We want a palm-sized stunt quadcopter to sell online: a four-rotor toy for indoor flying, for kids of eight and up and bored adults. Plan on 200,000 a year. It should hold its height when you let go of the stick, do flips, and carry lamps that show front from back in a dim room. The hand controller is a separate job; it talks on 2.4 GHz, and we need 20 m of range.

With guards on it has to fit a pocket in the gift box of 80 x 80 mm and 25 mm high, and weigh under 18 g ready to fly, so that hitting a face or a vase is no drama. Five minutes of hovering on a charge. It charges within an hour from the 5 V lead we already stock, which has a round plug, 2.0 mm across with a 0.6 mm pin. It only sees normal rooms, but it'll fly into walls all day, and a flat wall must meet a guard before it meets a blade. Guards will get bent, so people need to swap them by hand without tools.

Most of our returns are "arrived broken" or "something rattles", so it must survive a 1 m drop in its parcel with nothing loose afterwards. It has to pass the toy rules, EN 71 and EN 62115, and nobody should get at the battery without a tool. How it's made and who makes it is up to you.

# The design

**Five minutes from a few grams**

The flight time governs everything else. I budget 16.1 g: 6 g of motors, 3.5 g of cell, 3.8 g for the body and the rest for board, propellers, guards and screws. Each rotor then carries 0.0161 x 9.81 / 4 = 0.039 N in hover.

The size limit allows propellers of about 37 mm, but I take 31.8 mm on shafts 33 mm apart, which leaves 1.2 mm between discs. For the same lift and blade shape, torque grows with diameter. I estimate 0.25 mN m at full throttle with 31.8 mm, and the 6 x 12 mm coreless motor is rated for 0.27. At 37 mm it would need 0.29. Going down to 25 mm loses the other way: hover power rises by 31.8 / 25, or 27%, and the flight shrinks to four minutes.

The motors drive the propellers directly. I expect 26,000 rpm and 0.24 A each in hover, so about 1.01 A with the electronics. A 100 mAh cell used to 85% gives 0.085 Ah / 1.01 A = 5.05 minutes. At full throttle the winding takes 0.43 A x 3 ohm = 1.3 V and the back-voltage at 34,000 rpm is 2.4 V, which together use the cell's 3.7 V. Lift grows with speed squared, (34 / 26)² = 1.7 times the weight, and that surplus does the flips. Two rotors turn each way so that their torques cancel.

The cell is rated 25C, or 2.5 A. Full throttle takes about 1.8 A, but four stalled motors would draw 4 x 1.23 = 4.9 A. The board therefore measures the motor current, and the firmware ramps the motors, caps the sum and stops a blocked rotor.

**What carries the motors**

One option is to let the circuit board be the frame, with a ring of laminate round each motor. With 1.5 mm of laminate and a 0.95 mm shell wall each side, a pod becomes 6 + 3 + 1.9 = 10.9 mm wide, right under the blades, and every crash goes through the board. I let two thin shells carry the load instead. The pod's ring is then 8.5 mm across, and the board stops 0.8 mm short of the cans.

The shells part at z = 8.3 mm, measured from the feet. The upper one holds each can in a 5.96 mm seat, a light press over 2.8 mm. The lower one closes a cup under it. Between cup floor and collar roof there is 12.1 mm for a 12 mm motor, so a can that creeps loose can't get out, but it could turn, and rattle in the spare 0.1 mm. How much of the press is left after creep, over the tolerances of can and seat, has to be worked out before release.

Both shells are ABS, injection moulded with 0.95 mm walls; at 200,000 a year that is an easy choice. I shape windows and catches so that the mould halves shut against each other, with 3° on most of those faces. The plug's hole is then the only thing on the shells that needs a slide. The lower shell is white, so that two blue lamps at the front and two red ones at the rear shine through the arms from inside.

Four spring loops on the lower shell catch barbs on the upper one by 0.25 mm. They hold the seam at the pods, but clips alone would let a child at the cell, so four 1.2 x 6 mm screws go up through deep wells at the arm roots. They clamp the board between posts and bosses and reach 2.6 mm into the upper shell, the last millimetre of that being the point.

**Stacking cell and board**

The cell is the heaviest single part, so it lies flat in the belly with its top at z = 9.45 mm. The board's underside is at 10.8. A PET film covers the cell, and a 1.5 mm foam pad is squeezed into the 1.25 mm above the film. Parts under the board may hang 0.6 mm, which leaves 0.65 mm for the flattened foam and for the pouch to swell. The belly is closed: slots would let air past the cell, but a pin through a 1.6 mm slot could touch the pouch.

The slide switch hangs under the board and clears the cell's rounded shoulder by 0.74 mm. It is good for only 0.05 A, so it works a transistor that cuts motors and logic. The charge socket stands on top of the board, behind a 2.4 mm hole. I charge at 0.18 A, inside the cell's 2C limit, and only between 0 and 45 °C as read by the cell's thermistor.

For height hold, an optical sensor in the middle of the board would look straight into the cell, so I use a barometer on top of the board, under a bridge of open-cell foam. The aerial is about 30 mm of wire, close to a quarter wave at 2.4 GHz, folded under the crown.

**Meeting the wall first**

Full rings round the propellers are the obvious guard. A ring of 1.8 x 2 mm bar at 17.5 mm radius weighs 0.36 g in polypropylene, against about 0.15 g for an open loop. Four rings add 0.8 g, or 5%. Hover power goes with mass to the power 1.5, so the flight drops to about 4.7 minutes. Rings don't fit the 1.2 mm between discs either.

I use one rounded triangular loop per pod, pointing outward. Its rim is 20.4 mm from the shaft. Its corners reach 18.0 mm toward a wall square to the craft, where the blades reach 15.9, so with the craft level the wall meets the guard with 2.1 mm to spare. The blade tips sit about 4 mm above the loop, so alone it would protect them only up to a lean of about 27°. A round post on each of its two corners therefore rises to z = 18.9 mm, 0.3 mm above the tips and 2 mm outside their circle. A leaning wall then meets a post before a blade; beyond about 80° it meets the hubs, which stand higher still. All eight posts weigh 0.05 g.

The loop ends in a forked stem that plugs into a slot beside the motor. The prongs spring together and their barbs catch under two ledges; I estimate 4 N to pull a guard off. Polypropylene suits the repeated flexing. The stem is the weak section: 3 N up or down at the rim, on a 16.6 mm lever, gives 50 N mm, and two prongs of 1.9 x 1.5 mm have 1.4 mm³ of section modulus. That makes 35 MPa, about the material's yield. A post's 1.6 mm root gets there with about 4 N at its top. A customer can change a guard that bends in flight, but none may arrive bent, so both stay open. 3 N is only 19 times the craft's weight, and a 1 m drop stopped within 50 mm puts more than that on a guard that carries the craft alone.

**Propellers that stay on**

The propellers are moulded PA6 with a 0.75 mm bore on the 0.8 mm shaft. Even the largest bore, 0.78 mm, still grips. There I estimate 3 N of hold after creep and swelling, which at 0.4 mm radius resists 1.2 mN m; a stalled motor gives 0.8. Over the canopy the blades clear by about 1 mm.

**Putting it together**

Switch, socket, barometer foam and aerial go onto the board in that order. The cell, with its film already on, is then stuck to the foam pad below. Board and motors stand in a nest while the leads are soldered from the open top, the cell's last. Everything goes into the upper shell together. Each pair of motor leads runs up a channel beside its can, with a funnel that gathers them as the lower shell closes. No lead crosses a moving joint. Clips, screws, propellers and guards follow. The PA6 is conditioned to room moisture before pressing, and the cup is supported from below. For service, the body opens once the four screws are out and the loops are sprung off their barbs, but the leads are soldered, so a new cell is a bench job.

**Check against the brief**

- Size, 80 x 80 x 25 mm: met, 69 x 69 x 21 mm with guards on.
- Mass under 18 g: met by the budget at 16.1 g.
- Five minutes' hover: to be tested. 5.05 minutes is the calculated value, with no reserve for an aged cell, and above 16.2 g it drops below five. A reserve needs lighter shells, or a larger cell in a deeper belly.
- Flips: to be tested. Lift is 1.7 times the weight at 3.7 V and falls as the cell sags. Torque is within 8% of the motor's rating, so on a fresh 4.2 V cell the firmware caps the throttle at 3.7 / 4.2 = 88%.
- Height hold and 20 m range: to be tested.
- Lamps that tell front from rear: met in layout, blue and red; how well they show through the shell is to be tested.
- Charge within an hour from the stock lead: the plug fits; the time is to be tested. 100 mAh at 0.18 A is 33 minutes, plus the taper at the end.
- Flat wall meets a guard first: met, by 2.1 mm in level flight, and in a lean by the posts, which stand higher than the blade tips and outside their circle.
- No harm to a face or finger: missed. A table edge or a finger from above can still reach the blades, and their edges are only 0.2 mm thick. How blunt edges and tips must be has to be worked out with strikes on artificial skin at 34,000 rpm, until none leaves a cut; that may cost lift. The model doesn't have the blunted blades yet. A guard's post can also poke an eye, as its rounded tip is only 1.3 mm across. How broad the tip must be has to be worked out too, and the hover time leaves only 0.1 g for it.
- Guards swapped without tools: met in layout, once the blades are turned across the arm to let the guard past; the 4 N pull is to be tested.
- Wall hits and the 1 m parcel drop: to be tested. I expect the guard stem to go first, so the gift box must hold the craft by its shells and leave guards and posts free; that pocket isn't drawn yet. The wall hits must include leaning ones: they land on a post, 6 mm above the stem's root, and can bend the stem harder, and a post bent in by 2 mm meets the blades. If a hit bends one that far, prongs and posts must be made thicker.
- Battery behind a tool: met. The four screws keep fingers out, and with the belly closed the widest straight way to the pouch is a gap of under 0.5 mm behind the switch's notch. No air passes the cell, so its temperature must be measured in flight; a warmer cell may have to cool before it charges. The rest of EN 71 and EN 62115 is to be tested.

One weakness lies outside the brief: pressing on a propeller takes about 45 N, and roughly 18 to 70 N over the bore's tolerance. That is awkward for a customer fitting a spare. Before spares are sold, they need a pressing tool that also supports the cup, which isn't designed yet.

design.py (build123d, millimetres) builds the pieces and their assembly, and ends with product, the parts list, where each made piece names the folder of its shop programs. Its other words: bodies: what moves as one, the first standing still; joins: how the copies of a body hold; joints: a tree, each at 0 in the pose drawn; holds_by: the pair that keeps a setting, or hand, or load; stops: copies that meet at the end of a range; cables: drawn only; order: each copy with the way it comes from, and how far; show: about six seconds of the product at work; yearly: how many are made in a year; spec: the ratings, loads, sizes and flows of such a product; drives: what moves each axis; balances: it walks, flies, swims or balances; tolerances: datums, sizes and fits that matter, by piece.

FILE: design.py
"""Nano quadcopter: two moulded shells round one flight board, four coreless motors and a pouch cell."""

import functools
import math

from build123d import *


# Airframe. The front, with the blue lamps, is -y. In a pod's own frame +x points away from the body.
SHAFT_PITCH = 33
POD_REACH = SHAFT_PITCH / math.sqrt(2)
SEAM_Z = 8.3
WALL = 0.95
DRAFT, SHUT_OFF = 0.7, 3
WAIST, FLANK_R = 20.6, 16.3
FLANK_CENTRE = WAIST / 2 + FLANK_R
ARM_END = 22

# Canopy
CROWN_Z, CROWN_R = 17.6, 49
TUMBLEHOME_R, SHOULDER_R = 42, 2.1

# Belly
KEEL_Z, BELLY_HALF_W, BELLY_LEAN, BILGE_R = 1, 9.35, 20, 4.5
BELLY_END_ROWS = [(0.5, 200), (2, 35), (3.5, 22), (5, 18), (6.5, 16.7), (8, FLANK_R), (9.5, FLANK_R)]  # height, and radius of the front and rear flanks there
ARM_UNDER_Z, BELLY_BLEND_R, CHINE_R = 6.4, 3, 1.3

# Coreless motor 0612, heights from its end cap
MOTOR_D, MOTOR_L, MOTOR_Z = 6, 12, 2.1
MOTOR_TOP = MOTOR_Z + MOTOR_L
CAN_WALL, CAP_FLANGE, CAP_H = 0.2, 0.4, 1.2
SHAFT_D, SHAFT_OUT = 0.8, 4.6
TUBE_D, TUBE_BORE, TUBE_FROM, BUSH_L = 2, 1.5, 3.6, 1.2
MAGNET_D, MAGNET_FROM, MAGNET_L = 4.4, 3.8, 7
COIL_BORE, COIL_D, COIL_FROM, COIL_TO = 4.7, 5.3, 2.4, 11.2
COMMUTATOR_D, MOTOR_PLAY = 1.4, 0.03

# Pods, upper part
RING_R, RING_TOP = 4.25, 12.9
COLLAR_R, COLLAR_TOP, COLLAR_HOLE, POD_EDGE_R = 3.55, 15.05, 3.7, 0.3
SEAT_D, SEAT_L = 5.96, 2.8  # light press on the 6 mm motor can
BORE_D, LEAD_IN = 6.06, 0.3
WINDOW_W, WINDOW_ANGLES = 1.2, (60, 130, -130, -60)
MOUNT_R, MOUNT_HALF = 5.45, 45
CHEEK_R, CHEEK_HALF, CHEEK_ANGLE = 4.2, 3.6, 37
POCKET_R0, POCKET_R1, POCKET_HALF = 2.78, 4.65, 33.8  # the curved slot for a guard's stem, open to the motor's can
POCKET_TAPER, POCKET_LEAD_IN, LEDGE_Z, LEDGE_HALF = 5, 0.2, 9.55, 29  # it narrows toward a ledge on each side
WEB_ROWS = [(LEDGE_Z, 13), (12.3, 5)]  # height and half angle of the web that stiffens the slot's wall, between the stem's prongs
LEDGE_R = POCKET_R1 - (RING_TOP - LEDGE_Z) * math.tan(math.radians(POCKET_TAPER))
BARB_R, BARB_HALF, BARB_TOP, BARB_LAND = MOUNT_R + 0.3, 16.5, 9.75, 0.3

# Pods, lower part
CUP_R, CUP_Z = 3.97, 1.1
BOWL_Z, BOWL_R = 6.2, 1.2  # where the cup swells to the ring's size
CUP_BORE, CUP_FLOOR = 6.1, MOTOR_Z - 0.1
NOTCH_W, NOTCH_TOP, NOTCH_R = 1.4, 3, 2.9
FOOT_HALF, FOOT_T, SOLE_RIB_Z = 15, 1, 0.6
CLIP_LEG_T, CLIP_T = 0.7, 1  # the legs spring; loop and root are thicker, so that they fill
CLIP_R0 = MOUNT_R + 0.05
CLIP_R1 = CLIP_R0 + CLIP_T
CLIP_HALF, CLIP_WINDOW_HALF, CLIP_Z, CLIP_TOP, CLIP_PLAY = 32, 19, 5.5, 10.8, 0.05
CHANNEL_W, CHANNEL_R, CHANNEL_Z, CHANNEL_FLOOR, CHANNEL_FUNNEL = 1.6, 3.6, 1.45, 0.6, 0.6  # way of the motor leads

# Guards
GUARD_REACH, GUARD_BAR, GUARD_H = 20.4, 1.8, 2
GUARD_SPREAD, GUARD_OFFSET, GUARD_CORNER_R = 24, 0.8, 3.7
GUARD_ROOT_END = 5.1
GUARD_EDGE_R, GROOVE_W, GROOVE_DEPTH = 0.45, 0.6, 0.4
EJECTOR_PAD_D, EJECTOR_PAD_AT = 1.1, 10.5  # bridges in the groove, on each leg and in each corner
GUARD_POST_R, GUARD_POST_TIP_R, GUARD_POST_TOP, GUARD_POST_EDGE_R = 0.85, 0.65, 18.9, 0.5  # on the loop's corners, just higher than the blade tips
STEM_R0, STEM_R1 = MOTOR_D / 2 + 0.06, POCKET_R1 - 0.07
# A prong of the forked stem, from its root down: height, and the angles of its inner and outer side
STEM_HALF, STEM_CREST_Z, STEM_TIP_Z = 33, 9.3, 8.45
PRONG_ROWS = [(RING_TOP, 4.5, STEM_HALF), (9.6, 19, 27.5), (STEM_CREST_Z, 19.5, 32.5), (9.15, 19.7, 32.3), (STEM_TIP_Z, 20.5, 27.5)]

# Propellers. A blade row is a radius and the chord there, seen from above.
PROP_D, HUB_D, HUB_Z, HUB_TOP = 31.8, 3.1, 14.6, 21
BLADE_Z, BLADE_ROOT, ROOT_ANGLE, TIP_ANGLE = 18.3, 0.6, 29, 13
ROOT_T, TIP_T, BLADE_EDGE_T, CAMBER = 0.6, 0.4, 0.2, 0.05
BLADE_ROWS = [(BLADE_ROOT, 2.5), (2.5, 3.1), (4.5, 3.85), (6.5, 4.5), (8.5, 4.9), (10.5, 4.85), (12.3, 4.4), (13.8, 3.65), (14.9, 2.7), (15.55, 1.7), (PROP_D / 2, 0.6)]
PROP_BORE, PROP_GRIP, PROP_BORE_DEPTH = 0.75, 1.8, MOTOR_TOP + SHAFT_OUT - HUB_Z  # pushed onto the 0.8 mm motor shaft until it bottoms
PROP_BORE_TOLERANCE = 0.03  # each way: the largest bore still grips the shaft

# Flight board and what holds it
BOARD_Z, BOARD_T = 10.8, 0.8
BOARD_TOP = BOARD_Z + BOARD_T
BOARD_FLANK_R, BOARD_TIP, BOARD_CORNER_R, SCREW_HOLE = 17.7, 19.5, 0.5, 1.4
SCREW_REACH, SCREW_D, SCREW_L, SCREW_SEAT_Z = 14, 1.2, 6, 8.2
SCREW_HEAD_D, SCREW_HEAD_H = 2.3, 1
WELL_D, WELL_BOSS_D, POST_D = 2.5, 4, 3.3
BOSS_D, PILOT_D, PILOT_TOP = 2.85, 0.95, 14.7
MOTOR_PADS, LAMP_REACH = ((17.4, 0.3), (18.7, -0.25)), 16.2  # plus and minus, along and across an arm
MOTOR_LEAD_D, MOTOR_LEAD_HOLE = 0.4, 0.45  # AWG 32, core 0.24
CELL_PADS, CELL_LEAD_D, CELL_LEAD_HOLE = ((-8.6, 5.4), (-8.6, -5.4)), 0.7, 0.7  # plus and minus; AWG 26, core 0.48
THERMISTOR_PAD = (-9.35, -6.95)
ANTENNA_AT, ANTENNA_D, ANTENNA_HOLE = (2.3, -7.45), 0.5, 0.6
ANTENNA_Z, ANTENNA_LEGS, ANTENNA_BEND_R = 15.2, (10, 9, 8), 1.2

# Switch and charge socket, on the -x flank
SWITCH_X, SWITCH_SIZE, SWITCH_TRAVEL = -7.6, (2.6, 6.7, 1.4), 1.5  # MSK-12 slide switch, the type with the long knob
SWITCH_PEG_D, SWITCH_PEG_HOLE, SWITCH_PEG_PITCH = 0.8, 0.9, 3
LEVER_W, LEVER_T, LEVER_OUT = 1.3, 0.9, 2.5
LEVER_Z = BOARD_Z - SWITCH_SIZE[2] / 2
LEVER_GAP_W, LEVER_GAP_H = 3.4, 1.5
SOCKET_FACE, SOCKET_SIZE = -8.4, (5, 3.6, 2.9)
PLUG_D, PLUG_PIN_D, PLUG_HOLE_D = 2, 0.6, 2.4  # DC plug 2.0 x 0.6
PLUG_Z = BOARD_TOP + SOCKET_SIZE[2] / 2

# Cell, insulator and foams
CELL_SIZE, CELL_EDGE_R, CELL_HEAD = (14, 18, 7.5), 3, 2.5  # pouch 751418
CELL_Z = KEEL_Z + WALL
CELL_TOP = CELL_Z + CELL_SIZE[2]  # 0.65 of foam is left between its insulator and the board's tallest part, for it to swell
FILM_SIZE, DIE_CORNER_R = (12, 17.5, 0.1), 0.5
PAD_SIZE = (9, 15, 1.5)
BARO_AT, BARO_COVER, BARO_NOTCH = (3.6, 5.2), (4.4, 3, 3), (2.2, 1)

# The rotors: name, angle of the arm, angle of the blades, hand (1 turns anticlockwise seen from above)
ROTORS = [("rear left", 45, -20, 1), ("rear right", 135, 44, -1), ("front right", 225, -24, 1), ("front left", 315, 39, -1)]

UP = (Align.CENTER, Align.CENTER, Align.MIN)


def pods(reach=POD_REACH):
    """The four places on the diagonals, each with its +x outward."""
    return PolarLocations(reach, 4, start_angle=45)


def polar(r, angle):
    return r * math.cos(math.radians(angle)), r * math.sin(math.radians(angle))


def lean(height, angle=DRAFT):
    return height * math.tan(math.radians(angle))


def turned(*profile, round_at=(), radius=POD_EDGE_R):
    """A profile of (r, z) points revolved about z; round_at lists the corners to round."""
    with BuildPart() as part:
        with BuildSketch(Plane.XZ.rotated((0, 0, 170))) as section:
            Polygon(*profile, align=None)
            if round_at:
                fillet([section.vertices().sort_by_distance(profile[k])[0] for k in round_at], radius)
        revolve(axis=Axis.Z)
    return part.part


def sector(r0, r1, half, z0, z1, draft=DRAFT):
    """A piece of a ring, half degrees to each side of +x, that narrows from z0 toward z1."""
    with BuildPart() as part:
        with BuildSketch(Plane((0, 0, z0), x_dir=(1, 0, 0), z_dir=(0, 0, z1 - z0))):
            Polygon((0, 0), polar(2 * r1, -half), polar(2 * r1, half), align=None)
            Circle(r1, mode=Mode.INTERSECT)
            Circle(r0, mode=Mode.SUBTRACT)
        extrude(amount=abs(z1 - z0), taper=draft)
    return part.part


def wedge(half, z0, z1, draft=DRAFT):
    """What trims a ring of a pod to half degrees each side, with draft."""
    return sector(COLLAR_HOLE / 2, 2 * RING_R, half, z0, z1, draft)


def fan(*rows):
    """A wedge about a pod's axis through rows of a height and the angles of its two sides."""
    with BuildPart() as part:
        for z, start, end in rows:
            with BuildSketch(Plane.XY.offset(z)):
                Polygon(polar(1, start), polar(2 * RING_R, start), polar(2 * RING_R, end), polar(1, end), align=None)
        loft(ruled=True)
    return part.part


def both_sides(shape):
    return [shape, shape.mirror(Plane.XZ)]


def edges_between(first, second):
    """The edges that a face of the first list shares with one of the second."""
    others = [edge for face in second for edge in face.edges()]
    return [edge for face in first for edge in face.edges() if any(edge.is_same(other) for other in others)]


# ---- Upper shell

@functools.cache
def canopy(inset=0.0):
    """The star-shaped upper body: a spherical crown, four hollow flanks that lean in, and round shoulders."""
    crown_r, flank_r = CROWN_R - inset, TUMBLEHOME_R - inset
    rim_z = CROWN_Z - CROWN_R + math.sqrt(crown_r**2 - ARM_END**2)
    upright_z, base_z = SEAM_Z - 1, SEAM_Z - inset
    flank = lambda z: (FLANK_R + TUMBLEHOME_R - math.sqrt(flank_r**2 - (z - upright_z) ** 2), z)
    with BuildPart() as scoop:
        with BuildSketch(Plane.XZ):
            with BuildLine():
                arc = ThreePointArc(flank(upright_z), flank(RING_TOP), flank(CROWN_Z + 1))
                Polyline(arc @ 1, (0, CROWN_Z + 1), (0, upright_z), arc @ 0)
            make_face()
        revolve(axis=Axis.Z)
    with BuildPart() as body:
        with BuildSketch(Plane.YZ):
            with BuildLine():
                arc = RadiusArc((0, CROWN_Z - inset), (ARM_END, rim_z), crown_r)
                Polyline(arc @ 1, (ARM_END, base_z), (0, base_z), arc @ 0)
            make_face()
        revolve(axis=Axis.Z)
        with PolarLocations(FLANK_CENTRE, 4):
            add(scoop.part, mode=Mode.SUBTRACT)
        crown = body.faces().filter_by(GeomType.SPHERE)
        flanks = [face for face in body.faces() if face.geom_type not in (GeomType.SPHERE, GeomType.PLANE, GeomType.CYLINDER)]
        fillet(edges_between(crown, flanks), SHOULDER_R - inset)
    return body.part


@functools.cache
def barb_trim():
    return wedge(BARB_HALF, SEAM_Z, BARB_TOP, SHUT_OFF)


@functools.cache
def stem_pocket():
    """The slot for a guard's stem, from the collar's roof down to the ledges, with a lead-in."""
    mouth, top = POCKET_R1 + POCKET_LEAD_IN, COLLAR_TOP + 0.5
    ring = turned((POCKET_R0 - lean(top - MOTOR_TOP, SHUT_OFF), top), (POCKET_R0, MOTOR_TOP), (SEAT_D / 2 + 0.05, LEDGE_Z), (LEDGE_R, LEDGE_Z),
                  (POCKET_R1, RING_TOP - POCKET_LEAD_IN), (mouth, RING_TOP), (mouth, top))
    sides = [(LEDGE_Z, LEDGE_HALF), (RING_TOP, POCKET_HALF), (top, POCKET_HALF + 0.6)]
    slot, web = (fan(*[(z, -half, half) for z, half in rows]) for rows in (sides, WEB_ROWS))
    return (ring & slot) - web


@functools.cache
def ledge_core():
    """The room under the ledges, in which the barbs of a guard's stem catch."""
    return sector(COLLAR_HOLE / 2, LEDGE_R + 0.05, POCKET_HALF + 0.5, SEAM_Z, LEDGE_Z)


def upper_pod():
    """Ring and collar round a motor's top, with the mount for a guard and the barb for a clip."""
    ring_top_r, collar_top_r = RING_R - lean(RING_TOP - SEAM_Z), COLLAR_R - lean(COLLAR_TOP - RING_TOP)
    cheek = sector(COLLAR_R - 0.4, CHEEK_R, CHEEK_HALF, RING_TOP - 0.5, COLLAR_TOP - 0.1)
    barb = turned((POCKET_R1, SEAM_Z), (MOUNT_R, SEAM_Z), (BARB_R, BARB_TOP - BARB_LAND), (BARB_R, BARB_TOP), (POCKET_R1, BARB_TOP)) & barb_trim()
    with BuildPart() as pod:
        add(turned((0, SEAM_Z), (RING_R, SEAM_Z), (ring_top_r, RING_TOP), (COLLAR_R, RING_TOP), (collar_top_r, COLLAR_TOP), (0, COLLAR_TOP), round_at=(2, 4)))
        add(sector(COLLAR_R - 0.4, MOUNT_R, MOUNT_HALF, SEAM_Z, RING_TOP))
        for side in (1, -1):
            add(cheek, rotation=(0, 0, side * CHEEK_ANGLE))
        add(barb)
        add([stem_pocket(), ledge_core()], mode=Mode.SUBTRACT)
    return pod.part


def upper_bore():
    """The motor's seat, with a lead-in, and the hole for the propeller's hub."""
    seat_z = MOTOR_TOP - SEAT_L
    mouth = BORE_D / 2 + lean(seat_z - SEAM_Z)
    return turned((0, SEAM_Z), (mouth + LEAD_IN / 2, SEAM_Z), (mouth, SEAM_Z + LEAD_IN), (BORE_D / 2, seat_z - LEAD_IN), (SEAT_D / 2, seat_z),
                  (SEAT_D / 2, MOTOR_TOP), (COLLAR_HOLE / 2, MOTOR_TOP), (COLLAR_HOLE / 2 + lean(WALL), COLLAR_TOP), (0, COLLAR_TOP))


def window_cores():
    """Four grooves up the motor's bore; above the ring they break through the collar as windows."""
    height, start = MOTOR_TOP - SEAM_Z, COLLAR_HOLE / 2 + 0.2
    with BuildPart() as groove:
        with BuildSketch(Plane.XZ):
            Polygon((start, SEAM_Z), (COLLAR_R + 0.15, SEAM_Z), (COLLAR_R + 0.09, RING_TOP - 0.2), (COLLAR_R + 0.01, MOTOR_TOP), (start, MOTOR_TOP), align=None)
        extrude(amount=WINDOW_W, both=True)
        with BuildSketch(Plane.YZ):
            with Locations((0, SEAM_Z)):
                Trapezoid(WINDOW_W + 2 * lean(height), height, 90 - DRAFT, align=(Align.CENTER, Align.MIN))
        extrude(amount=RING_R, mode=Mode.INTERSECT)
    return [Rot(0, 0, angle) * groove.part for angle in WINDOW_ANGLES]


def lever_notch():
    """The notch in the rim through which the switch lever stands out."""
    height = LEVER_Z + LEVER_GAP_H / 2 - SEAM_Z
    with BuildPart() as notch:
        with BuildSketch(Plane.YZ.offset(-WAIST / 2 + 2 * WALL)) as outline:
            with Locations((0, SEAM_Z)):
                Trapezoid(LEVER_GAP_W + 2 * lean(height, SHUT_OFF), height, 90 - SHUT_OFF, align=(Align.CENTER, Align.MIN))
            fillet(outline.vertices().group_by(Axis.Y)[-1], POD_EDGE_R)
        extrude(amount=-4 * WALL)
    return notch.part


def plug_hole(length=4 * WALL):
    """The hole through which the charging plug reaches its socket."""
    with BuildPart() as hole:
        with BuildSketch(Plane.YZ.offset(SOCKET_FACE)):
            with Locations((0, PLUG_Z)):
                Circle(PLUG_HOLE_D / 2)
        extrude(amount=-length, taper=-1)
    return hole.part


def make_upper_shell():
    with BuildPart() as bosses:  # each tied to both walls of its arm
        with BuildSketch(Plane.XY.offset(BOARD_TOP)):
            with pods(SCREW_REACH):
                Circle(BOSS_D / 2)
                Rectangle(WALL, 2 * BOSS_D)
        extrude(amount=CROWN_Z - BOARD_TOP, taper=-DRAFT)
        add(canopy(WALL / 2), mode=Mode.INTERSECT)
    pilot = turned((0, BOARD_TOP), (SCREW_D / 2 + 0.05, BOARD_TOP), (PILOT_D / 2, BOARD_TOP + LEAD_IN), (PILOT_D / 2, PILOT_TOP), (0, PILOT_TOP))
    pod, bore = upper_pod(), upper_bore() + window_cores()
    with BuildPart() as shell:
        add(canopy())
        with pods():
            add(pod)
        add(canopy(WALL), mode=Mode.SUBTRACT)
        add(bosses.part)
        with pods():
            add(bore, mode=Mode.SUBTRACT)
        with pods(SCREW_REACH):
            add(pilot, mode=Mode.SUBTRACT)
        add([lever_notch(), plug_hole()], mode=Mode.SUBTRACT)
    return shell.part


# ---- Lower shell

def belly_end(inset):
    """What shapes the rear flank: hollow like the canopy's at the seam, and nearly straight at the keel."""
    half = FLANK_R - 0.8
    with BuildPart() as scoop:
        for z, radius in BELLY_END_ROWS:
            waist, r = WAIST / 2 - inset - lean(SEAM_Z - z, 1), radius + inset
            side = waist + r - math.sqrt(r**2 - half**2)
            with BuildSketch(Plane.XY.offset(z)):
                with BuildLine():
                    ThreePointArc((-half, side), (0, waist), (half, side))
                    Polyline((half, side), (half, FLANK_CENTRE), (-half, FLANK_CENTRE), (-half, side))
                make_face()
        loft()
    return scoop.part


@functools.cache
def belly(inset=0.0):
    """The lower body: flat arms, and a flat-bottomed trough for the cell that runs from the front flank to the rear one."""
    flank_r, flare = FLANK_R + inset, lean(SEAM_Z, 1)
    keel_z, arm_z, corner = KEEL_Z + inset, ARM_UNDER_Z + inset, lean(inset, 45 - BELLY_LEAN / 2)
    rim, keel = BELLY_HALF_W - corner, BELLY_HALF_W - lean(ARM_UNDER_Z - KEEL_Z, BELLY_LEAN) - corner
    half = [(keel, keel_z), (rim, arm_z), (POD_REACH, arm_z), (POD_REACH, RING_TOP)]
    end = belly_end(inset)
    with BuildPart() as body:
        with BuildSketch(Plane.XZ) as section:
            Polygon(*half, *[(-x, z) for x, z in reversed(half)], align=None)
            fillet(section.vertices().filter_by(lambda v: abs(abs(v.X) - rim) < 0.01), BELLY_BLEND_R + inset)
            fillet(section.vertices().group_by(Axis.Y)[0], BILGE_R - inset)
        extrude(amount=POD_REACH, both=True)
        Cylinder(ARM_END, SEAM_Z + inset, align=UP, mode=Mode.INTERSECT)
        with PolarLocations(FLANK_CENTRE, 2):
            Cone(flank_r + flare, flank_r - flare, 2 * SEAM_Z, align=UP, mode=Mode.SUBTRACT)
        with PolarLocations(0, 2):
            add(end, mode=Mode.SUBTRACT)
        flanks = body.faces().filter_by(lambda face: face.geom_type in (GeomType.CONE, GeomType.BSPLINE))
        underside = [face for face in body.faces() if face not in flanks and face.normal_at().Z < -0.1]
        fillet(edges_between(underside, flanks), CHINE_R - inset)
    return body.part


def foot_notches():
    """Four notches in the rim of a cup's floor."""
    with BuildPart() as notch:
        with BuildSketch(Plane.XY.offset(NOTCH_TOP)):
            with Locations((NOTCH_R, 0)):
                Rectangle(2 * WALL, NOTCH_W - 0.1, align=(Align.MIN, Align.CENTER))
        extrude(amount=-NOTCH_TOP, taper=-SHUT_OFF)
    return [Rot(0, 0, angle) * notch.part for angle in (45, 135, -135, -45)]


@functools.cache
def clip_window():
    return sector(CLIP_R0 - 0.2, CLIP_R1 + 0.2, CLIP_WINDOW_HALF, SEAM_Z, BARB_TOP + CLIP_PLAY, SHUT_OFF)


@functools.cache
def clip_legs():
    """The two legs of a clip, from the cup up to the seam, and the gaps behind them that let them spring."""
    half, floor = (CLIP_HALF - CLIP_WINDOW_HALF) / 2, CLIP_Z + CLIP_T
    flare, back = lean(SEAM_Z - floor), CLIP_R0 + CLIP_LEG_T
    ring = turned((CUP_R - 0.5, SEAM_Z), (CUP_R - 0.5, CLIP_Z), (back - lean(SEAM_Z - CLIP_Z), CLIP_Z), (back, SEAM_Z - 1), (CLIP_R1, SEAM_Z))
    leg = ring & wedge(half, SEAM_Z, CLIP_Z, SHUT_OFF)
    gap = turned((RING_R + 0.01, SEAM_Z), (RING_R + 0.01 + flare, floor), (CLIP_R0 - flare, floor), (CLIP_R0, SEAM_Z), round_at=(1, 2))
    places = [Rot(0, 0, side * (CLIP_HALF - half)) for side in (1, -1)]
    return [place * (leg - gap) for place in places], [place * (leg & gap) for place in places]


def lead_channel(grow=0.0, top=SEAM_Z):
    """The groove for a motor's leads, across the cup's floor and up its inner side; grown, the wall round it."""
    bottom = CHANNEL_Z - min(grow, CHANNEL_FLOOR)
    with BuildPart() as channel:
        with BuildSketch(Plane.XY.offset(bottom)):
            with Locations((grow, 0)):
                RectangleRounded(CHANNEL_R + 2 * grow, CHANNEL_W + 2 * grow, 0.4 + grow, align=(Align.MAX, Align.CENTER))
        extrude(amount=top - bottom, taper=-DRAFT)
    return channel.part


def lead_funnel():
    """The groove's mouth in the arm's floor, which gathers the leads as the shell closes over them."""
    with BuildPart() as funnel:
        with BuildSketch(Plane.XY.offset(ARM_UNDER_Z)):
            RectangleRounded(CHANNEL_R, CHANNEL_W, 0.4, align=(Align.MAX, Align.CENTER))
        extrude(amount=WALL + 0.1, taper=-math.degrees(math.atan(CHANNEL_FUNNEL / WALL)))
    return funnel.part


def lower_pod():
    """The cup under a motor, with three feet and the loop of the clip."""
    legs, _ = clip_legs()
    foot = sector(CUP_R - FOOT_T, CUP_R, FOOT_HALF, CUP_Z, 0)
    with BuildPart() as loop:
        add(turned((CLIP_R0, SEAM_Z), (CLIP_R1, SEAM_Z), (CLIP_R1 - 0.025, CLIP_TOP), (CLIP_R0 + 0.25, CLIP_TOP), (CLIP_R0 + 0.02, CLIP_TOP - 0.4)))
        add(wedge(CLIP_HALF, SEAM_Z, CLIP_TOP + 1), mode=Mode.INTERSECT)
        fillet(loop.edges().filter_by(GeomType.LINE).group_by(Axis.Z)[-1], POD_EDGE_R)
        add(clip_window(), mode=Mode.SUBTRACT)
    with BuildPart() as pod:
        add(turned((0, CUP_Z), (CUP_R, CUP_Z), (CUP_R + lean(BOWL_Z - CUP_Z), BOWL_Z), (RING_R - 0.02, BOWL_Z + 0.4), (RING_R, SEAM_Z), (0, SEAM_Z), round_at=(3,), radius=BOWL_R))
        with PolarLocations(0, 3, start_angle=-90, angular_range=270):
            add(foot)
        with BuildSketch(Plane.XY.offset(SOLE_RIB_Z)):
            Rectangle(WALL, 2 * CUP_R - WALL)
            Rectangle(CUP_R - WALL / 2, WALL, align=(Align.MIN, Align.CENTER))
        extrude(amount=CUP_Z - SOLE_RIB_Z, taper=-SHUT_OFF)
        add(lead_channel(WALL, ARM_UNDER_Z + WALL / 2))
        add(legs)
        add(loop.part)
    return pod.part


def make_lower_shell():
    with BuildPart() as fittings:
        with BuildSketch(Plane.XY.offset(SEAM_Z)):  # the screw wells, joined to both walls of their arms
            with pods(SCREW_REACH):
                Circle(WELL_BOSS_D / 2 + 0.25)
                Rectangle(WELL_D, 3 * WELL_BOSS_D)
        extrude(amount=-SEAM_Z, taper=-DRAFT)
        add(belly(WALL / 2), mode=Mode.INTERSECT)
    post = turned((0, SEAM_Z), (WELL_BOSS_D / 2, SEAM_Z), (WELL_BOSS_D / 2 - 0.02, SEAM_Z + 0.6), (POST_D / 2 + 0.02, SEAM_Z + 1), (POST_D / 2, BOARD_Z), (0, BOARD_Z))
    well = turned((0, KEEL_Z), (WELL_D / 2 + lean(SCREW_SEAT_Z - KEEL_Z), KEEL_Z), (WELL_D / 2, SCREW_SEAT_Z), (SCREW_HOLE / 2, SCREW_SEAT_Z), (SCREW_HOLE / 2, BOARD_Z), (0, BOARD_Z))
    tongue = sector(FLANK_R, FLANK_R + WALL, math.degrees(LEVER_GAP_W / 2 / (FLANK_R + WALL)), SEAM_Z, LEVER_Z - LEVER_GAP_H / 2)
    mouth = CUP_BORE / 2 + lean(SEAM_Z - CUP_FLOOR)
    bore = turned((0, CUP_FLOOR), (CUP_BORE / 2, CUP_FLOOR), (mouth, SEAM_Z - LEAD_IN), (mouth + LEAD_IN / 2, SEAM_Z), (0, SEAM_Z)) + [lead_channel(), lead_funnel(), *foot_notches()]
    pod = lower_pod()
    with BuildPart() as shell:
        add(belly())
        with pods():
            add(pod)
        add(belly(WALL), mode=Mode.SUBTRACT)
        add(fittings.part)
        with Locations((-FLANK_CENTRE, 0)):  # closes the notch under the switch lever
            add(tongue)
        with pods():
            add(bore, mode=Mode.SUBTRACT)
        with pods(SCREW_REACH):
            add(post)
            add(well, mode=Mode.SUBTRACT)
    return shell.part


# ---- Guard and propellers

def guard_outline(inset, root=0.0):
    """The guard's rounded triangle, inset from its outer edge, from x = root outward."""
    apex = inset / math.sin(math.radians(GUARD_SPREAD)) - GUARD_OFFSET / lean(1, GUARD_SPREAD)
    with BuildSketch() as outline:
        with Locations((apex, 0)):
            Polygon((0, 0), polar(2 * GUARD_REACH, -GUARD_SPREAD), polar(2 * GUARD_REACH, GUARD_SPREAD), align=None)
        Circle(GUARD_REACH - inset, mode=Mode.INTERSECT)
        fillet(outline.vertices().filter_by(lambda v: abs(v.Y) > 1), GUARD_CORNER_R - inset)
        split(bisect_by=Plane.YZ.offset(root))
    return outline.sketch


@functools.cache
def stem_ring():
    """The ring from which a guard's stem is cut: it lies between the motor's can and the mount's wall, with a radius at its root and a lead-in."""
    tip_r, root = STEM_R1 - lean(RING_TOP - STEM_TIP_Z - LEAD_IN, POCKET_TAPER), POCKET_LEAD_IN
    return turned((STEM_R0, RING_TOP), (STEM_R0, STEM_TIP_Z + LEAD_IN), (STEM_R0 + root, STEM_TIP_Z), (tip_r - root, STEM_TIP_Z), (tip_r, STEM_TIP_Z + LEAD_IN),
                  (STEM_R1, RING_TOP - root), (STEM_R1 + root, RING_TOP), round_at=(5,))


def ejector_pads():
    """The places where the groove under a guard is bridged."""
    middle = guard_outline(GUARD_BAR / 2)
    corners = [edge @ 0.5 for edge in middle.edges().filter_by(GeomType.CIRCLE) if edge.radius < GUARD_CORNER_R]
    across = GUARD_OFFSET + lean(EJECTOR_PAD_AT, GUARD_SPREAD) - GUARD_BAR / 2 / math.cos(math.radians(GUARD_SPREAD))
    return [*corners, (EJECTOR_PAD_AT, across), (EJECTOR_PAD_AT, -across)]


def make_guard():
    """The loop, with a post on each corner, on a stem of two tapered prongs. They are deep against a knock on the rim, and spring toward each other so that the guard plugs in and pulls off."""
    bar = guard_outline(0) - guard_outline(GUARD_BAR, GUARD_ROOT_END)
    groove = guard_outline((GUARD_BAR - GROOVE_W) / 2, GUARD_ROOT_END + 2) - guard_outline((GUARD_BAR + GROOVE_W) / 2)
    prong, pads = fan(*PRONG_ROWS) & stem_ring(), ejector_pads()
    post_z = RING_TOP + GUARD_H / 2
    post = turned((0, post_z), (GUARD_POST_R, post_z), (GUARD_POST_TIP_R, GUARD_POST_TOP), (0, GUARD_POST_TOP), round_at=(2,), radius=GUARD_POST_EDGE_R)
    with BuildPart() as guard:
        with BuildSketch(Plane.XY.offset(RING_TOP)):
            add(bar)
        extrude(amount=GUARD_H)
        fillet(guard.edges().group_by(Axis.Z)[-1], GUARD_EDGE_R)
        add(sector(STEM_R0, 2 * GUARD_REACH, STEM_HALF, RING_TOP, HUB_TOP), mode=Mode.INTERSECT)
        with BuildSketch(Plane.XY.offset(RING_TOP)):
            add(groove)
            with Locations(pads):
                Circle(EJECTOR_PAD_D / 2, mode=Mode.SUBTRACT)
        extrude(amount=GROOVE_DEPTH, mode=Mode.SUBTRACT)
        add(both_sides(prong))
        with Locations(pads[:2]):  # the two corners
            add(post)
    return guard.part


def blade_slope(radius):
    """The rise of a blade's chord per millimetre across it; it falls evenly from root to tip."""
    root, tip = lean(1, ROOT_ANGLE), lean(1, TIP_ANGLE)
    return root + (tip - root) * (radius - BLADE_ROOT) / (PROP_D / 2 - BLADE_ROOT)


def blade_section(radius, chord, hand):
    """A thin cambered section with rounded edges, which thins toward the tip; the leading edge is the higher one."""
    slope = blade_slope(radius)
    thick = (ROOT_T + (TIP_T - ROOT_T) * 2 * radius / PROP_D) * math.hypot(1, slope)

    def point(across, side):
        height = (BLADE_EDGE_T if abs(across) == 1 else thick) / 2
        return radius, across * chord / 2, BLADE_Z + hand * slope * across * chord / 2 + CAMBER * chord * (1 - across**2) + side * height

    with BuildLine() as section:
        for side in (1, -1):
            Bezier(*[point(across, side) for across in (-1, -0.95, -0.8, -0.3, 0.3, 0.8, 0.95, 1)])
            Line(point(side, 1), point(side, -1))
    return Face(section.wire())


def propeller(hand):
    hub_r, bore_r, bore_top = HUB_D / 2, PROP_BORE / 2, HUB_Z + PROP_BORE_DEPTH
    sections = [blade_section(radius, chord, hand) for radius, chord in BLADE_ROWS]
    with BuildPart() as blade:
        loft(sections)
    with BuildPart() as prop:
        with BuildSketch(Plane.YZ):
            with BuildLine():
                side = Polyline((0, HUB_TOP), (0, bore_top), (bore_r, bore_top), (bore_r, bore_top - PROP_GRIP), (bore_r + 0.05, HUB_Z + LEAD_IN), (bore_r + 0.25, HUB_Z),
                                (hub_r - 0.05, HUB_Z), (hub_r, BLADE_Z - 1.2), (hub_r, HUB_TOP - hub_r))
                RadiusArc((0, HUB_TOP), (hub_r, HUB_TOP - hub_r), hub_r)
            make_face()
        revolve(axis=Axis.Z)
        with PolarLocations(0, 2):
            add(blade.part)
    return prop.part


def make_propeller_cw():
    return propeller(-1)


def make_propeller_ccw():
    return propeller(1)  # the opposite hand, so that the rotors' torques cancel


# ---- Flight board and what is fixed to it

def on_arm(angle, reach, across=0.0):
    """A point in plan, reach along the arm at that angle and across to its left."""
    (x, y), (dx, dy) = polar(reach, angle), polar(across, angle + 90)
    return x + dx, y + dy


def make_flight_board():
    with BuildPart() as board:
        with BuildSketch() as outline:
            Rectangle(2 * BOARD_TIP, 2 * BOARD_TIP, rotation=45)
            with PolarLocations(FLANK_CENTRE, 4):
                Circle(BOARD_FLANK_R, mode=Mode.SUBTRACT)
            fillet(outline.vertices().filter_by(lambda v: min(abs(v.X), abs(v.Y)) > 1), BOARD_CORNER_R)
            with pods(SCREW_REACH):
                Circle(SCREW_HOLE / 2, mode=Mode.SUBTRACT)
            with Locations((SWITCH_X, 0)), GridLocations(0, SWITCH_PEG_PITCH, 1, 2):
                Circle(SWITCH_PEG_HOLE / 2, mode=Mode.SUBTRACT)
            with Locations(THERMISTOR_PAD, *[on_arm(arm, *pad) for pad in MOTOR_PADS for _, arm, _, _ in ROTORS]):
                Circle(MOTOR_LEAD_HOLE / 2, mode=Mode.SUBTRACT)
            with Locations(*CELL_PADS):
                Circle(CELL_LEAD_HOLE / 2, mode=Mode.SUBTRACT)
            with Locations(ANTENNA_AT):
                Circle(ANTENNA_HOLE / 2, mode=Mode.SUBTRACT)
        extrude(amount=BOARD_T)
    return board.part


def make_antenna():
    """A quarter wave at 2.4 GHz: it stands in the board and is folded under the crown."""
    first, second, third = ANTENNA_LEGS
    height = ANTENNA_Z - BOARD_Z
    with BuildPart() as wire:
        with BuildLine() as path:
            FilletPolyline((0, 0, 0), (0, 0, height), (0, first, height), (-second, first, height), (-second, first - third, height), radius=ANTENNA_BEND_R)
        with BuildSketch():
            Circle(ANTENNA_D / 2)
        sweep(path=path.wire())
    return wire.part


def make_switch_case():
    depth, width, height = SWITCH_SIZE
    with BuildPart() as case:
        Box(depth, width, height)
        with Locations((0, 0, height / 2)), GridLocations(0, SWITCH_PEG_PITCH, 1, 2):
            Cylinder(SWITCH_PEG_D / 2, 0.5, align=UP)
        with Locations((0.2, 0)):
            Box(depth / 2, 2 * LEVER_W + SWITCH_TRAVEL, LEVER_T + 0.1, mode=Mode.SUBTRACT)
        Box(depth, LEVER_W + SWITCH_TRAVEL + 0.1, LEVER_T + 0.1, align=(Align.MAX, Align.CENTER, Align.CENTER), mode=Mode.SUBTRACT)
    return case.part


def make_switch_lever():
    with BuildPart() as lever:
        with Locations((0.2, 0)):
            Box(SWITCH_SIZE[0] / 2 - 0.1, 2 * LEVER_W, LEVER_T)
        Box(SWITCH_SIZE[0] / 2 + LEVER_OUT, LEVER_W, LEVER_T, align=(Align.MAX, Align.CENTER, Align.CENTER))
        fillet(lever.edges().filter_by(Axis.Z).group_by(Axis.X)[0], POD_EDGE_R)
    return lever.part


def make_charge_socket():
    with BuildPart() as socket:
        Box(*SOCKET_SIZE, align=(Align.MIN, Align.CENTER, Align.CENTER))
        with BuildSketch(Plane.YZ):
            Circle(PLUG_D / 2 + 0.05)
            Circle(PLUG_PIN_D / 2, mode=Mode.SUBTRACT)
        extrude(amount=SOCKET_SIZE[0] - 0.6, mode=Mode.SUBTRACT)
    return socket.part


def die_cut(length, width, thickness):
    with BuildPart() as piece:
        with BuildSketch():
            RectangleRounded(length, width, DIE_CORNER_R)
        extrude(amount=thickness)
    return piece.part


def make_cell_pad():
    return die_cut(*PAD_SIZE)


def make_insulator():
    return die_cut(*FILM_SIZE)


def make_barometer_cover():
    """A bridge of open-cell foam that keeps wind and light from the barometer in its notch."""
    length, height, thickness = BARO_COVER
    with BuildPart() as cover:
        with BuildSketch():
            RectangleRounded(length, height, DIE_CORNER_R / 2)
            with Locations((0, -height / 2)):
                RectangleRounded(BARO_NOTCH[0], 2 * BARO_NOTCH[1], DIE_CORNER_R / 2, mode=Mode.SUBTRACT)
        extrude(amount=thickness)
    return cover.part


# ---- Bought: cell, motor and screw

def cell_part(keep):
    """The pouch, or its head at the front end, where tabs, protection circuit and thermistor lie under polyimide tape."""
    width, length, height = CELL_SIZE
    with BuildPart() as cell:
        Box(width, length, height, align=UP)
        fillet(cell.edges().filter_by(Axis.Y), CELL_EDGE_R)
        fillet(cell.faces().filter_by(Axis.Y).edges(), 0.6)
        split(bisect_by=Plane.ZX.offset(CELL_HEAD - length / 2), keep=keep)
    return cell.part


def make_cell():
    return cell_part(Keep.TOP)


def make_cell_head():
    return cell_part(Keep.BOTTOM)


def make_motor_can():
    """The drawn steel can with its central tube."""
    outer, inner, lid = MOTOR_D / 2, MOTOR_D / 2 - CAN_WALL, MOTOR_L - 1.5 * CAN_WALL
    return turned((inner, CAP_FLANGE), (outer, CAP_FLANGE), (outer, MOTOR_L), (TUBE_BORE / 2, MOTOR_L), (TUBE_BORE / 2, TUBE_FROM),
                  (TUBE_D / 2, TUBE_FROM), (TUBE_D / 2, lid), (inner, lid), round_at=(2,))


def sleeve(bore, outside, length):
    with BuildPart() as part:
        Cylinder(outside / 2, length, align=UP)
        Cylinder(bore / 2, length, align=UP, mode=Mode.SUBTRACT)
    return part.part


def make_motor_magnet():
    return sleeve(TUBE_D, MAGNET_D, MAGNET_L)


def make_motor_bush():
    return sleeve(SHAFT_D + MOTOR_PLAY, TUBE_BORE, BUSH_L)


def make_motor_end_cap():
    """The plastic cap, which takes the shaft's thrust and carries the two brushes."""
    outer, inner, floor = MOTOR_D / 2, MOTOR_D / 2 - CAN_WALL, CAP_H / 2
    with BuildPart() as cap:
        add(turned((0, 0), (outer - LEAD_IN, 0), (outer, LEAD_IN), (outer, CAP_FLANGE), (inner, CAP_FLANGE), (inner, CAP_H), (COMMUTATOR_D, CAP_H), (COMMUTATOR_D, floor), (0, floor)))
        with Locations((0, 0, CAP_H)), PolarLocations(COMMUTATOR_D / 2 + MOTOR_PLAY, 2):
            Box(0.1, MAGNET_D, 0.7, align=(Align.MIN, Align.CENTER, Align.MIN))
    return cap.part


def make_motor_rotor():
    """Shaft, commutator and the cup-shaped winding."""
    shaft, hub, foot, top = SHAFT_D / 2, COMMUTATOR_D / 2, CAP_H / 2 + MOTOR_PLAY, MOTOR_L + SHAFT_OUT
    disc, shoulder = COIL_FROM + 0.7, TUBE_FROM - MOTOR_PLAY
    return turned((0, foot), (shaft, foot), (shaft, CAP_H - 0.2), (hub, CAP_H - 0.2), (hub, COIL_FROM), (COIL_D / 2, COIL_FROM), (COIL_D / 2, COIL_TO), (COIL_BORE / 2, COIL_TO),
                  (COIL_BORE / 2, disc), (hub, disc), (hub, shoulder), (shaft, shoulder), (shaft, top - 0.1), (shaft - 0.1, top), (0, top))


def make_screw():
    shank, head = SCREW_D / 2, SCREW_HEAD_D / 2
    with BuildPart() as screw:
        add(turned((0, -SCREW_L), (0.1, -SCREW_L), (shank, 1 - SCREW_L), (shank, 0), (head, 0), (head, SCREW_HEAD_H), (0, SCREW_HEAD_H), round_at=(5,), radius=0.45))
        with BuildSketch(Plane.XY.offset(SCREW_HEAD_H)):
            Rectangle(1.3, 0.3)
            Rectangle(0.3, 1.3)
        extrude(amount=-0.6, mode=Mode.SUBTRACT)
    return screw.part


def at_rotors(z, hand=0, blades=False):
    """The places on the shafts of one hand, or of both."""
    return [Location((*polar(POD_REACH, arm), z), blade if blades else arm) for _, arm, blade, turns in ROTORS if hand in (0, turns)]

if __name__ == "__main__":
    guard, screw, propeller_cw, propeller_ccw = make_guard(), make_screw(), make_propeller_cw(), make_propeller_ccw()
    can, magnet, bush, end_cap, rotor = make_motor_can(), make_motor_magnet(), make_motor_bush(), make_motor_end_cap(), make_motor_rotor()
    assembly = Compound(children=[
        Location() * make_upper_shell(),  # Upper shell-1
        Location() * make_lower_shell(),  # Lower shell-1
        *[place * guard for place in at_rotors(0)],  # Guard
        *[place * propeller_cw for place in at_rotors(0, -1, blades=True)],  # Propeller CW
        *[place * propeller_ccw for place in at_rotors(0, 1, blades=True)],  # Propeller CCW
        *[place * can for place in at_rotors(MOTOR_Z)],  # Motor can
        *[place * magnet for place in at_rotors(MOTOR_Z + MAGNET_FROM)],  # Motor magnet
        *[place * bush for z in (TUBE_FROM, MOTOR_L - BUSH_L) for place in at_rotors(MOTOR_Z + z)],  # Motor bearing bush
        *[place * end_cap for place in at_rotors(MOTOR_Z)],  # Motor end cap
        *[place * rotor for place in at_rotors(MOTOR_Z)],  # Motor rotor
        Location((0, 0, BOARD_Z)) * make_flight_board(),  # Flight board-1
        Location((*ANTENNA_AT, BOARD_Z)) * make_antenna(),  # Antenna-1
        Location((SWITCH_X, 0, LEVER_Z)) * make_switch_case(),  # Power switch-1
        Location((SWITCH_X, -SWITCH_TRAVEL / 2, LEVER_Z)) * make_switch_lever(),  # Power switch lever-1
        Location((SOCKET_FACE, 0, PLUG_Z)) * make_charge_socket(),  # Charge socket-1
        Location((BARO_AT[0], BARO_AT[1] + BARO_COVER[2] / 2, BOARD_TOP + BARO_COVER[1] / 2), (90, 0, 0)) * make_barometer_cover(),  # Barometer cover-1
        Location((0, 0, BOARD_Z - PAD_SIZE[2])) * make_cell_pad(),  # Cell pad-1
        Location((0, 0, CELL_TOP)) * make_insulator(),  # Insulator-1
        Location((0, 0, CELL_Z)) * make_cell(),  # Cell-1
        Location((0, 0, CELL_Z)) * make_cell_head(),  # Cell protection-1
        *[Location((*polar(SCREW_REACH, arm), SCREW_SEAT_Z), (180, 0, 0)) * screw for _, arm, _, _ in ROTORS],  # Shell screw
    ])


def propeller_copy(k):
    """The propeller on the k-th shaft, counted from 1."""
    return f"Propeller {'CCW' if ROTORS[k - 1][3] > 0 else 'CW'}-{(k + 1) // 2}"


def motor_copies(k):
    return [f"Motor can-{k}", f"Motor magnet-{k}", f"Motor bearing bush-{k}", f"Motor bearing bush-{k + 4}", f"Motor end cap-{k}", f"Motor rotor-{k}"]


def motor_lead(arm, side, colour):
    """From the end cap along the cup's floor, up the channel beside the can, and along the arm into its hole in the board, with slack for pushing the motor home."""
    bend, floor_z, beside = 3 * MOTOR_LEAD_D, CHANNEL_Z + 0.25, POD_REACH - CHANNEL_R + 0.22
    across, inward, up, pad = side * MOTOR_LEAD_D * 0.75, [*polar(-1, arm), 0], [0, 0, 1], MOTOR_PADS[side < 0]
    way = [(POD_REACH - 0.5, across, MOTOR_Z, [*polar(-1, arm), -0.5]), (beside + bend, across, floor_z, inward), (beside, across, floor_z + bend, up),
           (beside, across, ARM_UNDER_Z + 0.6, up), (*pad, BOARD_Z, up)]
    return {"d": MOTOR_LEAD_D, "finish": f"{colour} plastic", "through": [["frame", [*on_arm(arm, reach, v), z], heading] for reach, v, z, heading in way]}


def cell_lead(pad, angle, d, colour):
    """From the rounded edge of the cell's head, at that angle above level, into its hole in the board; the long one runs along the trough, under the switch."""
    out, rise = polar(CELL_EDGE_R, angle)
    start = [CELL_EDGE_R - CELL_SIZE[0] / 2 - out, CELL_HEAD / 2 - CELL_SIZE[1] / 2, CELL_TOP - CELL_EDGE_R + rise]
    way = [(start, [-1, (pad[1] - start[1]) / 4, 0.1])]
    if pad[1] > 0:
        way += [([SWITCH_X, y, ARM_UNDER_Z + rise], [0, 1, 0.1]) for y, rise in ((-4.5, 0.4), (1.5, 1))]
    return {"d": d, "finish": f"{colour} plastic", "through": [["frame", *point] for point in [*way, ([*pad, BOARD_Z], [0, 0, 1])]]}


# The motors come as two clockwise and two anticlockwise ones, alike but for their brushes and the colours of their leads
MOTOR = "brushed coreless motor 0612, 6 x 12 mm, 3.7 V 0.45 A, 3 ohm, 50000 rpm idle, shaft 0.8"
CELL = "lithium polymer battery 751418, 3.7 V 0.1 Ah (0.37 Wh) 25C, charge 2C, with protection circuit and 10k thermistor"
SWITCH = "slide switch MSK-12C02, knob 2.5 mm, surface mount, 12 V 0.05 A"
FULL_RPM = 34000  # with its propeller, at full throttle
FOUR = range(1, 5)
ABOVE, BELOW = [0, 0, 1], [0, 0, -1]

product = {
    "name": "Nano quadcopter (toy drone)",
    "yearly": 200000,
    "pieces": {
        "Upper shell": {"folder": "upper_shell", "material": "ABS", "finish": "#1783ab plastic"},
        "Lower shell": {"folder": "lower_shell", "material": "ABS", "finish": "white plastic"},
        "Guard": {"folder": "guard", "material": "PP", "finish": "white plastic"},
        "Propeller CW": {"folder": "propeller_cw", "material": "PA6", "finish": "#fb8122 plastic"},
        "Propeller CCW": {"folder": "propeller_ccw", "material": "PA6", "finish": "white plastic"},
        "Flight board": {"folder": "flight_board", "material": "FR4", "finish": "#1d6b3c plastic"},
        "Antenna": {"folder": "antenna", "material": "copper", "finish": "copper"},
        "Barometer cover": {"folder": "barometer_cover", "material": "foam", "finish": "dark grey foam"},
        "Cell pad": {"folder": "cell_pad", "material": "foam", "finish": "black foam"},
        "Insulator": {"folder": "insulator", "material": "PET", "finish": "clear"},
        "Motor can": {"bought": MOTOR, "material": "steel", "finish": "nickel", "grams": 0.5},
        "Motor magnet": {"bought": MOTOR, "material": "neodymium magnet", "finish": "blackened steel", "grams": 0.63},
        "Motor bearing bush": {"bought": MOTOR, "material": "sintered bronze", "finish": "bronze", "grams": 0.01},
        "Motor end cap": {"bought": MOTOR, "material": "PA6", "finish": "white plastic", "grams": 0.05},
        "Motor rotor": {"bought": MOTOR, "material": "steel", "finish": "copper", "grams": 0.3},
        "Cell": {"bought": CELL, "material": "aluminium foil pouch", "finish": "aluminium", "grams": 3},
        "Cell protection": {"bought": CELL, "material": "polyimide", "finish": "#d9a21b plastic", "grams": 0.5},
        "Power switch": {"bought": SWITCH, "material": "steel", "finish": "nickel", "grams": 0.08},
        "Power switch lever": {"bought": SWITCH, "material": "PA6", "finish": "#3a2418 plastic", "grams": 0.01},
        "Charge socket": {"bought": "DC socket 2.0 x 0.6, surface mount, 5 V 0.5 A", "material": "PA6", "finish": "black plastic", "grams": 0.15},
        "Shell screw": {"bought": f"TAPPING {SCREW_D}x{SCREW_L}"},
    },
    "bodies": {
        "frame": ["Upper shell-1", "Lower shell-1"],
        **{f"{name} rotor": [f"Motor rotor-{k}", propeller_copy(k)] for k, (name, *_) in enumerate(ROTORS, 1)},
        "switch lever": ["Power switch lever-1"],
    },
    "joins": [
        *[[f"Motor can-{k}", "Upper shell-1", "press"] for k in FOUR],  # on the lands of its seat, and shut in between collar and cup
        *[[propeller_copy(k), f"Motor rotor-{k}", "press"] for k in FOUR],  # the PA6 is conditioned to room moisture first, and the cup is supported
        *[[f"Guard-{k}", "Upper shell-1", "snap"] for k in FOUR],
        ["Lower shell-1", "Upper shell-1", "snap"],
        *[[part, "Flight board-1", "solder"] for part in ("Power switch-1", "Charge socket-1", "Antenna-1")],
        ["Barometer cover-1", "Flight board-1", "glue"],
        ["Cell pad-1", "Flight board-1", "glue"],  # the pad is self-adhesive on both faces
        ["Insulator-1", "Cell pad-1", "glue"],
        ["Cell-1", "Insulator-1", "glue"],
    ],
    "joints": [
        *[{"name": f"{name} propeller", "type": "hinge", "on": "frame", "moves": f"{name} rotor", "at": [*polar(POD_REACH, arm), MOTOR_TOP], "axis": [0, 0, hand]}
          for name, arm, _, hand in ROTORS],
        {"name": "power switch", "type": "slide", "on": "frame", "moves": "switch lever", "at": [SWITCH_X, 0, LEVER_Z], "axis": [0, 1, 0],
         "range": [0, SWITCH_TRAVEL], "holds_by": ["Power switch lever-1", "Power switch-1"]},  # by the detent inside the switch
    ],
    "stops": [{"joint": "power switch", "at": end, "between": ["Power switch lever-1", "Power switch-1"]} for end in (0, SWITCH_TRAVEL)],
    "drives": [{"joint": f"{name} propeller", "by": [f"Motor can-{k}", f"Motor rotor-{k}"], "rated": 0.00027, "peak": 0.0008, "speed": FULL_RPM * 6}
               for k, (name, *_) in enumerate(ROTORS, 1)],
    "balances": True,
    "tolerances": {f"Propeller {hand}": {"features": [{"at": [0, 0, HUB_Z + PROP_BORE_DEPTH - PROP_GRIP / 2], "d": PROP_BORE, "size": [-PROP_BORE_TOLERANCE, PROP_BORE_TOLERANCE]}]}
                   for hand in ("CW", "CCW")},
    # Rails:  VBUS   5 V 0.2 A, from the charge socket J1 to the charger U5
    #         VBAT   3.7 V 2.5 A, from the cell by its two leads at BT1: 1 A hovering, 1.8 A at full throttle. U5 charges it with 0.18 A to 4.2 V,
    #                and only between 0 and 45 C, by the cell's thermistor on the yellow lead at J3
    #         VM     VBAT behind Q5, which the power switch SW1 opens: it stops motors, lamps and logic. The shunt R21 and U7 give its current to U1,
    #                which ramps the motors up, keeps their mean voltage to 3.7 V, holds the sum to 2.5 A, and stops them when it is more than the throttle accounts for (a blocked rotor)
    #         +2V5   0.03 A, from VM by U4, for processor U1, radio U2, motion sensor U3 and barometer U6
    # Motors: 0.45 A each, between VM and the low-side MOSFETs Q1 to Q4 (5 A) with freewheel diodes D1 to D4 (1 A), by two leads each at M1 to M4 in the arms' tips.
    # Lamps:  two blue and two red under the arms' tips, from VM, switched by U1; the red charge lamp D10 from VBUS, switched by U5.
    # Sensors sit on the board, on its I2C bus. There are no brakes or encoders.
    "cables": [
        *[motor_lead(arm, side, colour) for _, arm, _, hand in ROTORS for side, colour in zip((1, -1), ("white", "black") if hand > 0 else ("red", "blue"))],
        cell_lead(CELL_PADS[0], 0, CELL_LEAD_D, "red"),
        cell_lead(CELL_PADS[1], 20, CELL_LEAD_D, "black"),
        cell_lead(THERMISTOR_PAD, 40, MOTOR_LEAD_D, "yellow"),
    ],
    "order": [
        {"put": ["Upper shell-1"]},
        {"group": "battery", "steps": [{"put": ["Cell-1", "Cell protection-1"]}, {"put": ["Insulator-1"], "from": ABOVE, "travel": 5}]},
        {"group": "electronics", "steps": [
            {"put": ["Flight board-1"]},
            {"put": ["Power switch-1", "Power switch lever-1"], "from": BELOW, "travel": 5},
            {"put": ["Charge socket-1"], "from": ABOVE, "travel": 5},
            {"put": ["Barometer cover-1"], "from": ABOVE, "travel": 5},
            {"put": ["Antenna-1"], "from": ABOVE, "travel": 8},
            {"put": ["Cell pad-1"], "from": BELOW, "travel": 5},
            {"put": ["@battery"], "from": BELOW, "travel": 12},
        ]},
        # Board and motors stand in a nest, where all leads are soldered on the board's open top, the cell's last. They go into the shell together.
        {"put": ["@electronics", *[copy for k in FOUR for copy in motor_copies(k)]], "from": BELOW, "travel": 18},
        {"put": ["Lower shell-1"], "from": BELOW, "travel": 12},
        {"put": [f"Shell screw-{k}" for k in FOUR], "from": BELOW, "travel": 16},
        {"put": [propeller_copy(k) for k in FOUR], "from": ABOVE, "travel": 8},
        {"put": [f"Guard-{k}" for k in FOUR], "from": ABOVE, "travel": 12},
    ],
    "show": [
        {"move": {"power switch": SWITCH_TRAVEL}, "seconds": 0.4},
        {"move": {"power switch": 0}, "seconds": 0.4},
        {"light": True, "seconds": 0.6},
        {"move": {f"{name} propeller": 720 for name, *_ in ROTORS}, "seconds": 1.6, "steady": True},
        {"move": {f"{name} propeller": 3600 for name, *_ in ROTORS}, "seconds": 3, "steady": True},
    ],
    "spec": {"grams": 16.1, "size": [69, 69, HUB_TOP], "volts": 3.7, "watts": 3.7, "run_hours": 5 / 60, "use": "toy", "rpm": FULL_RPM},
}
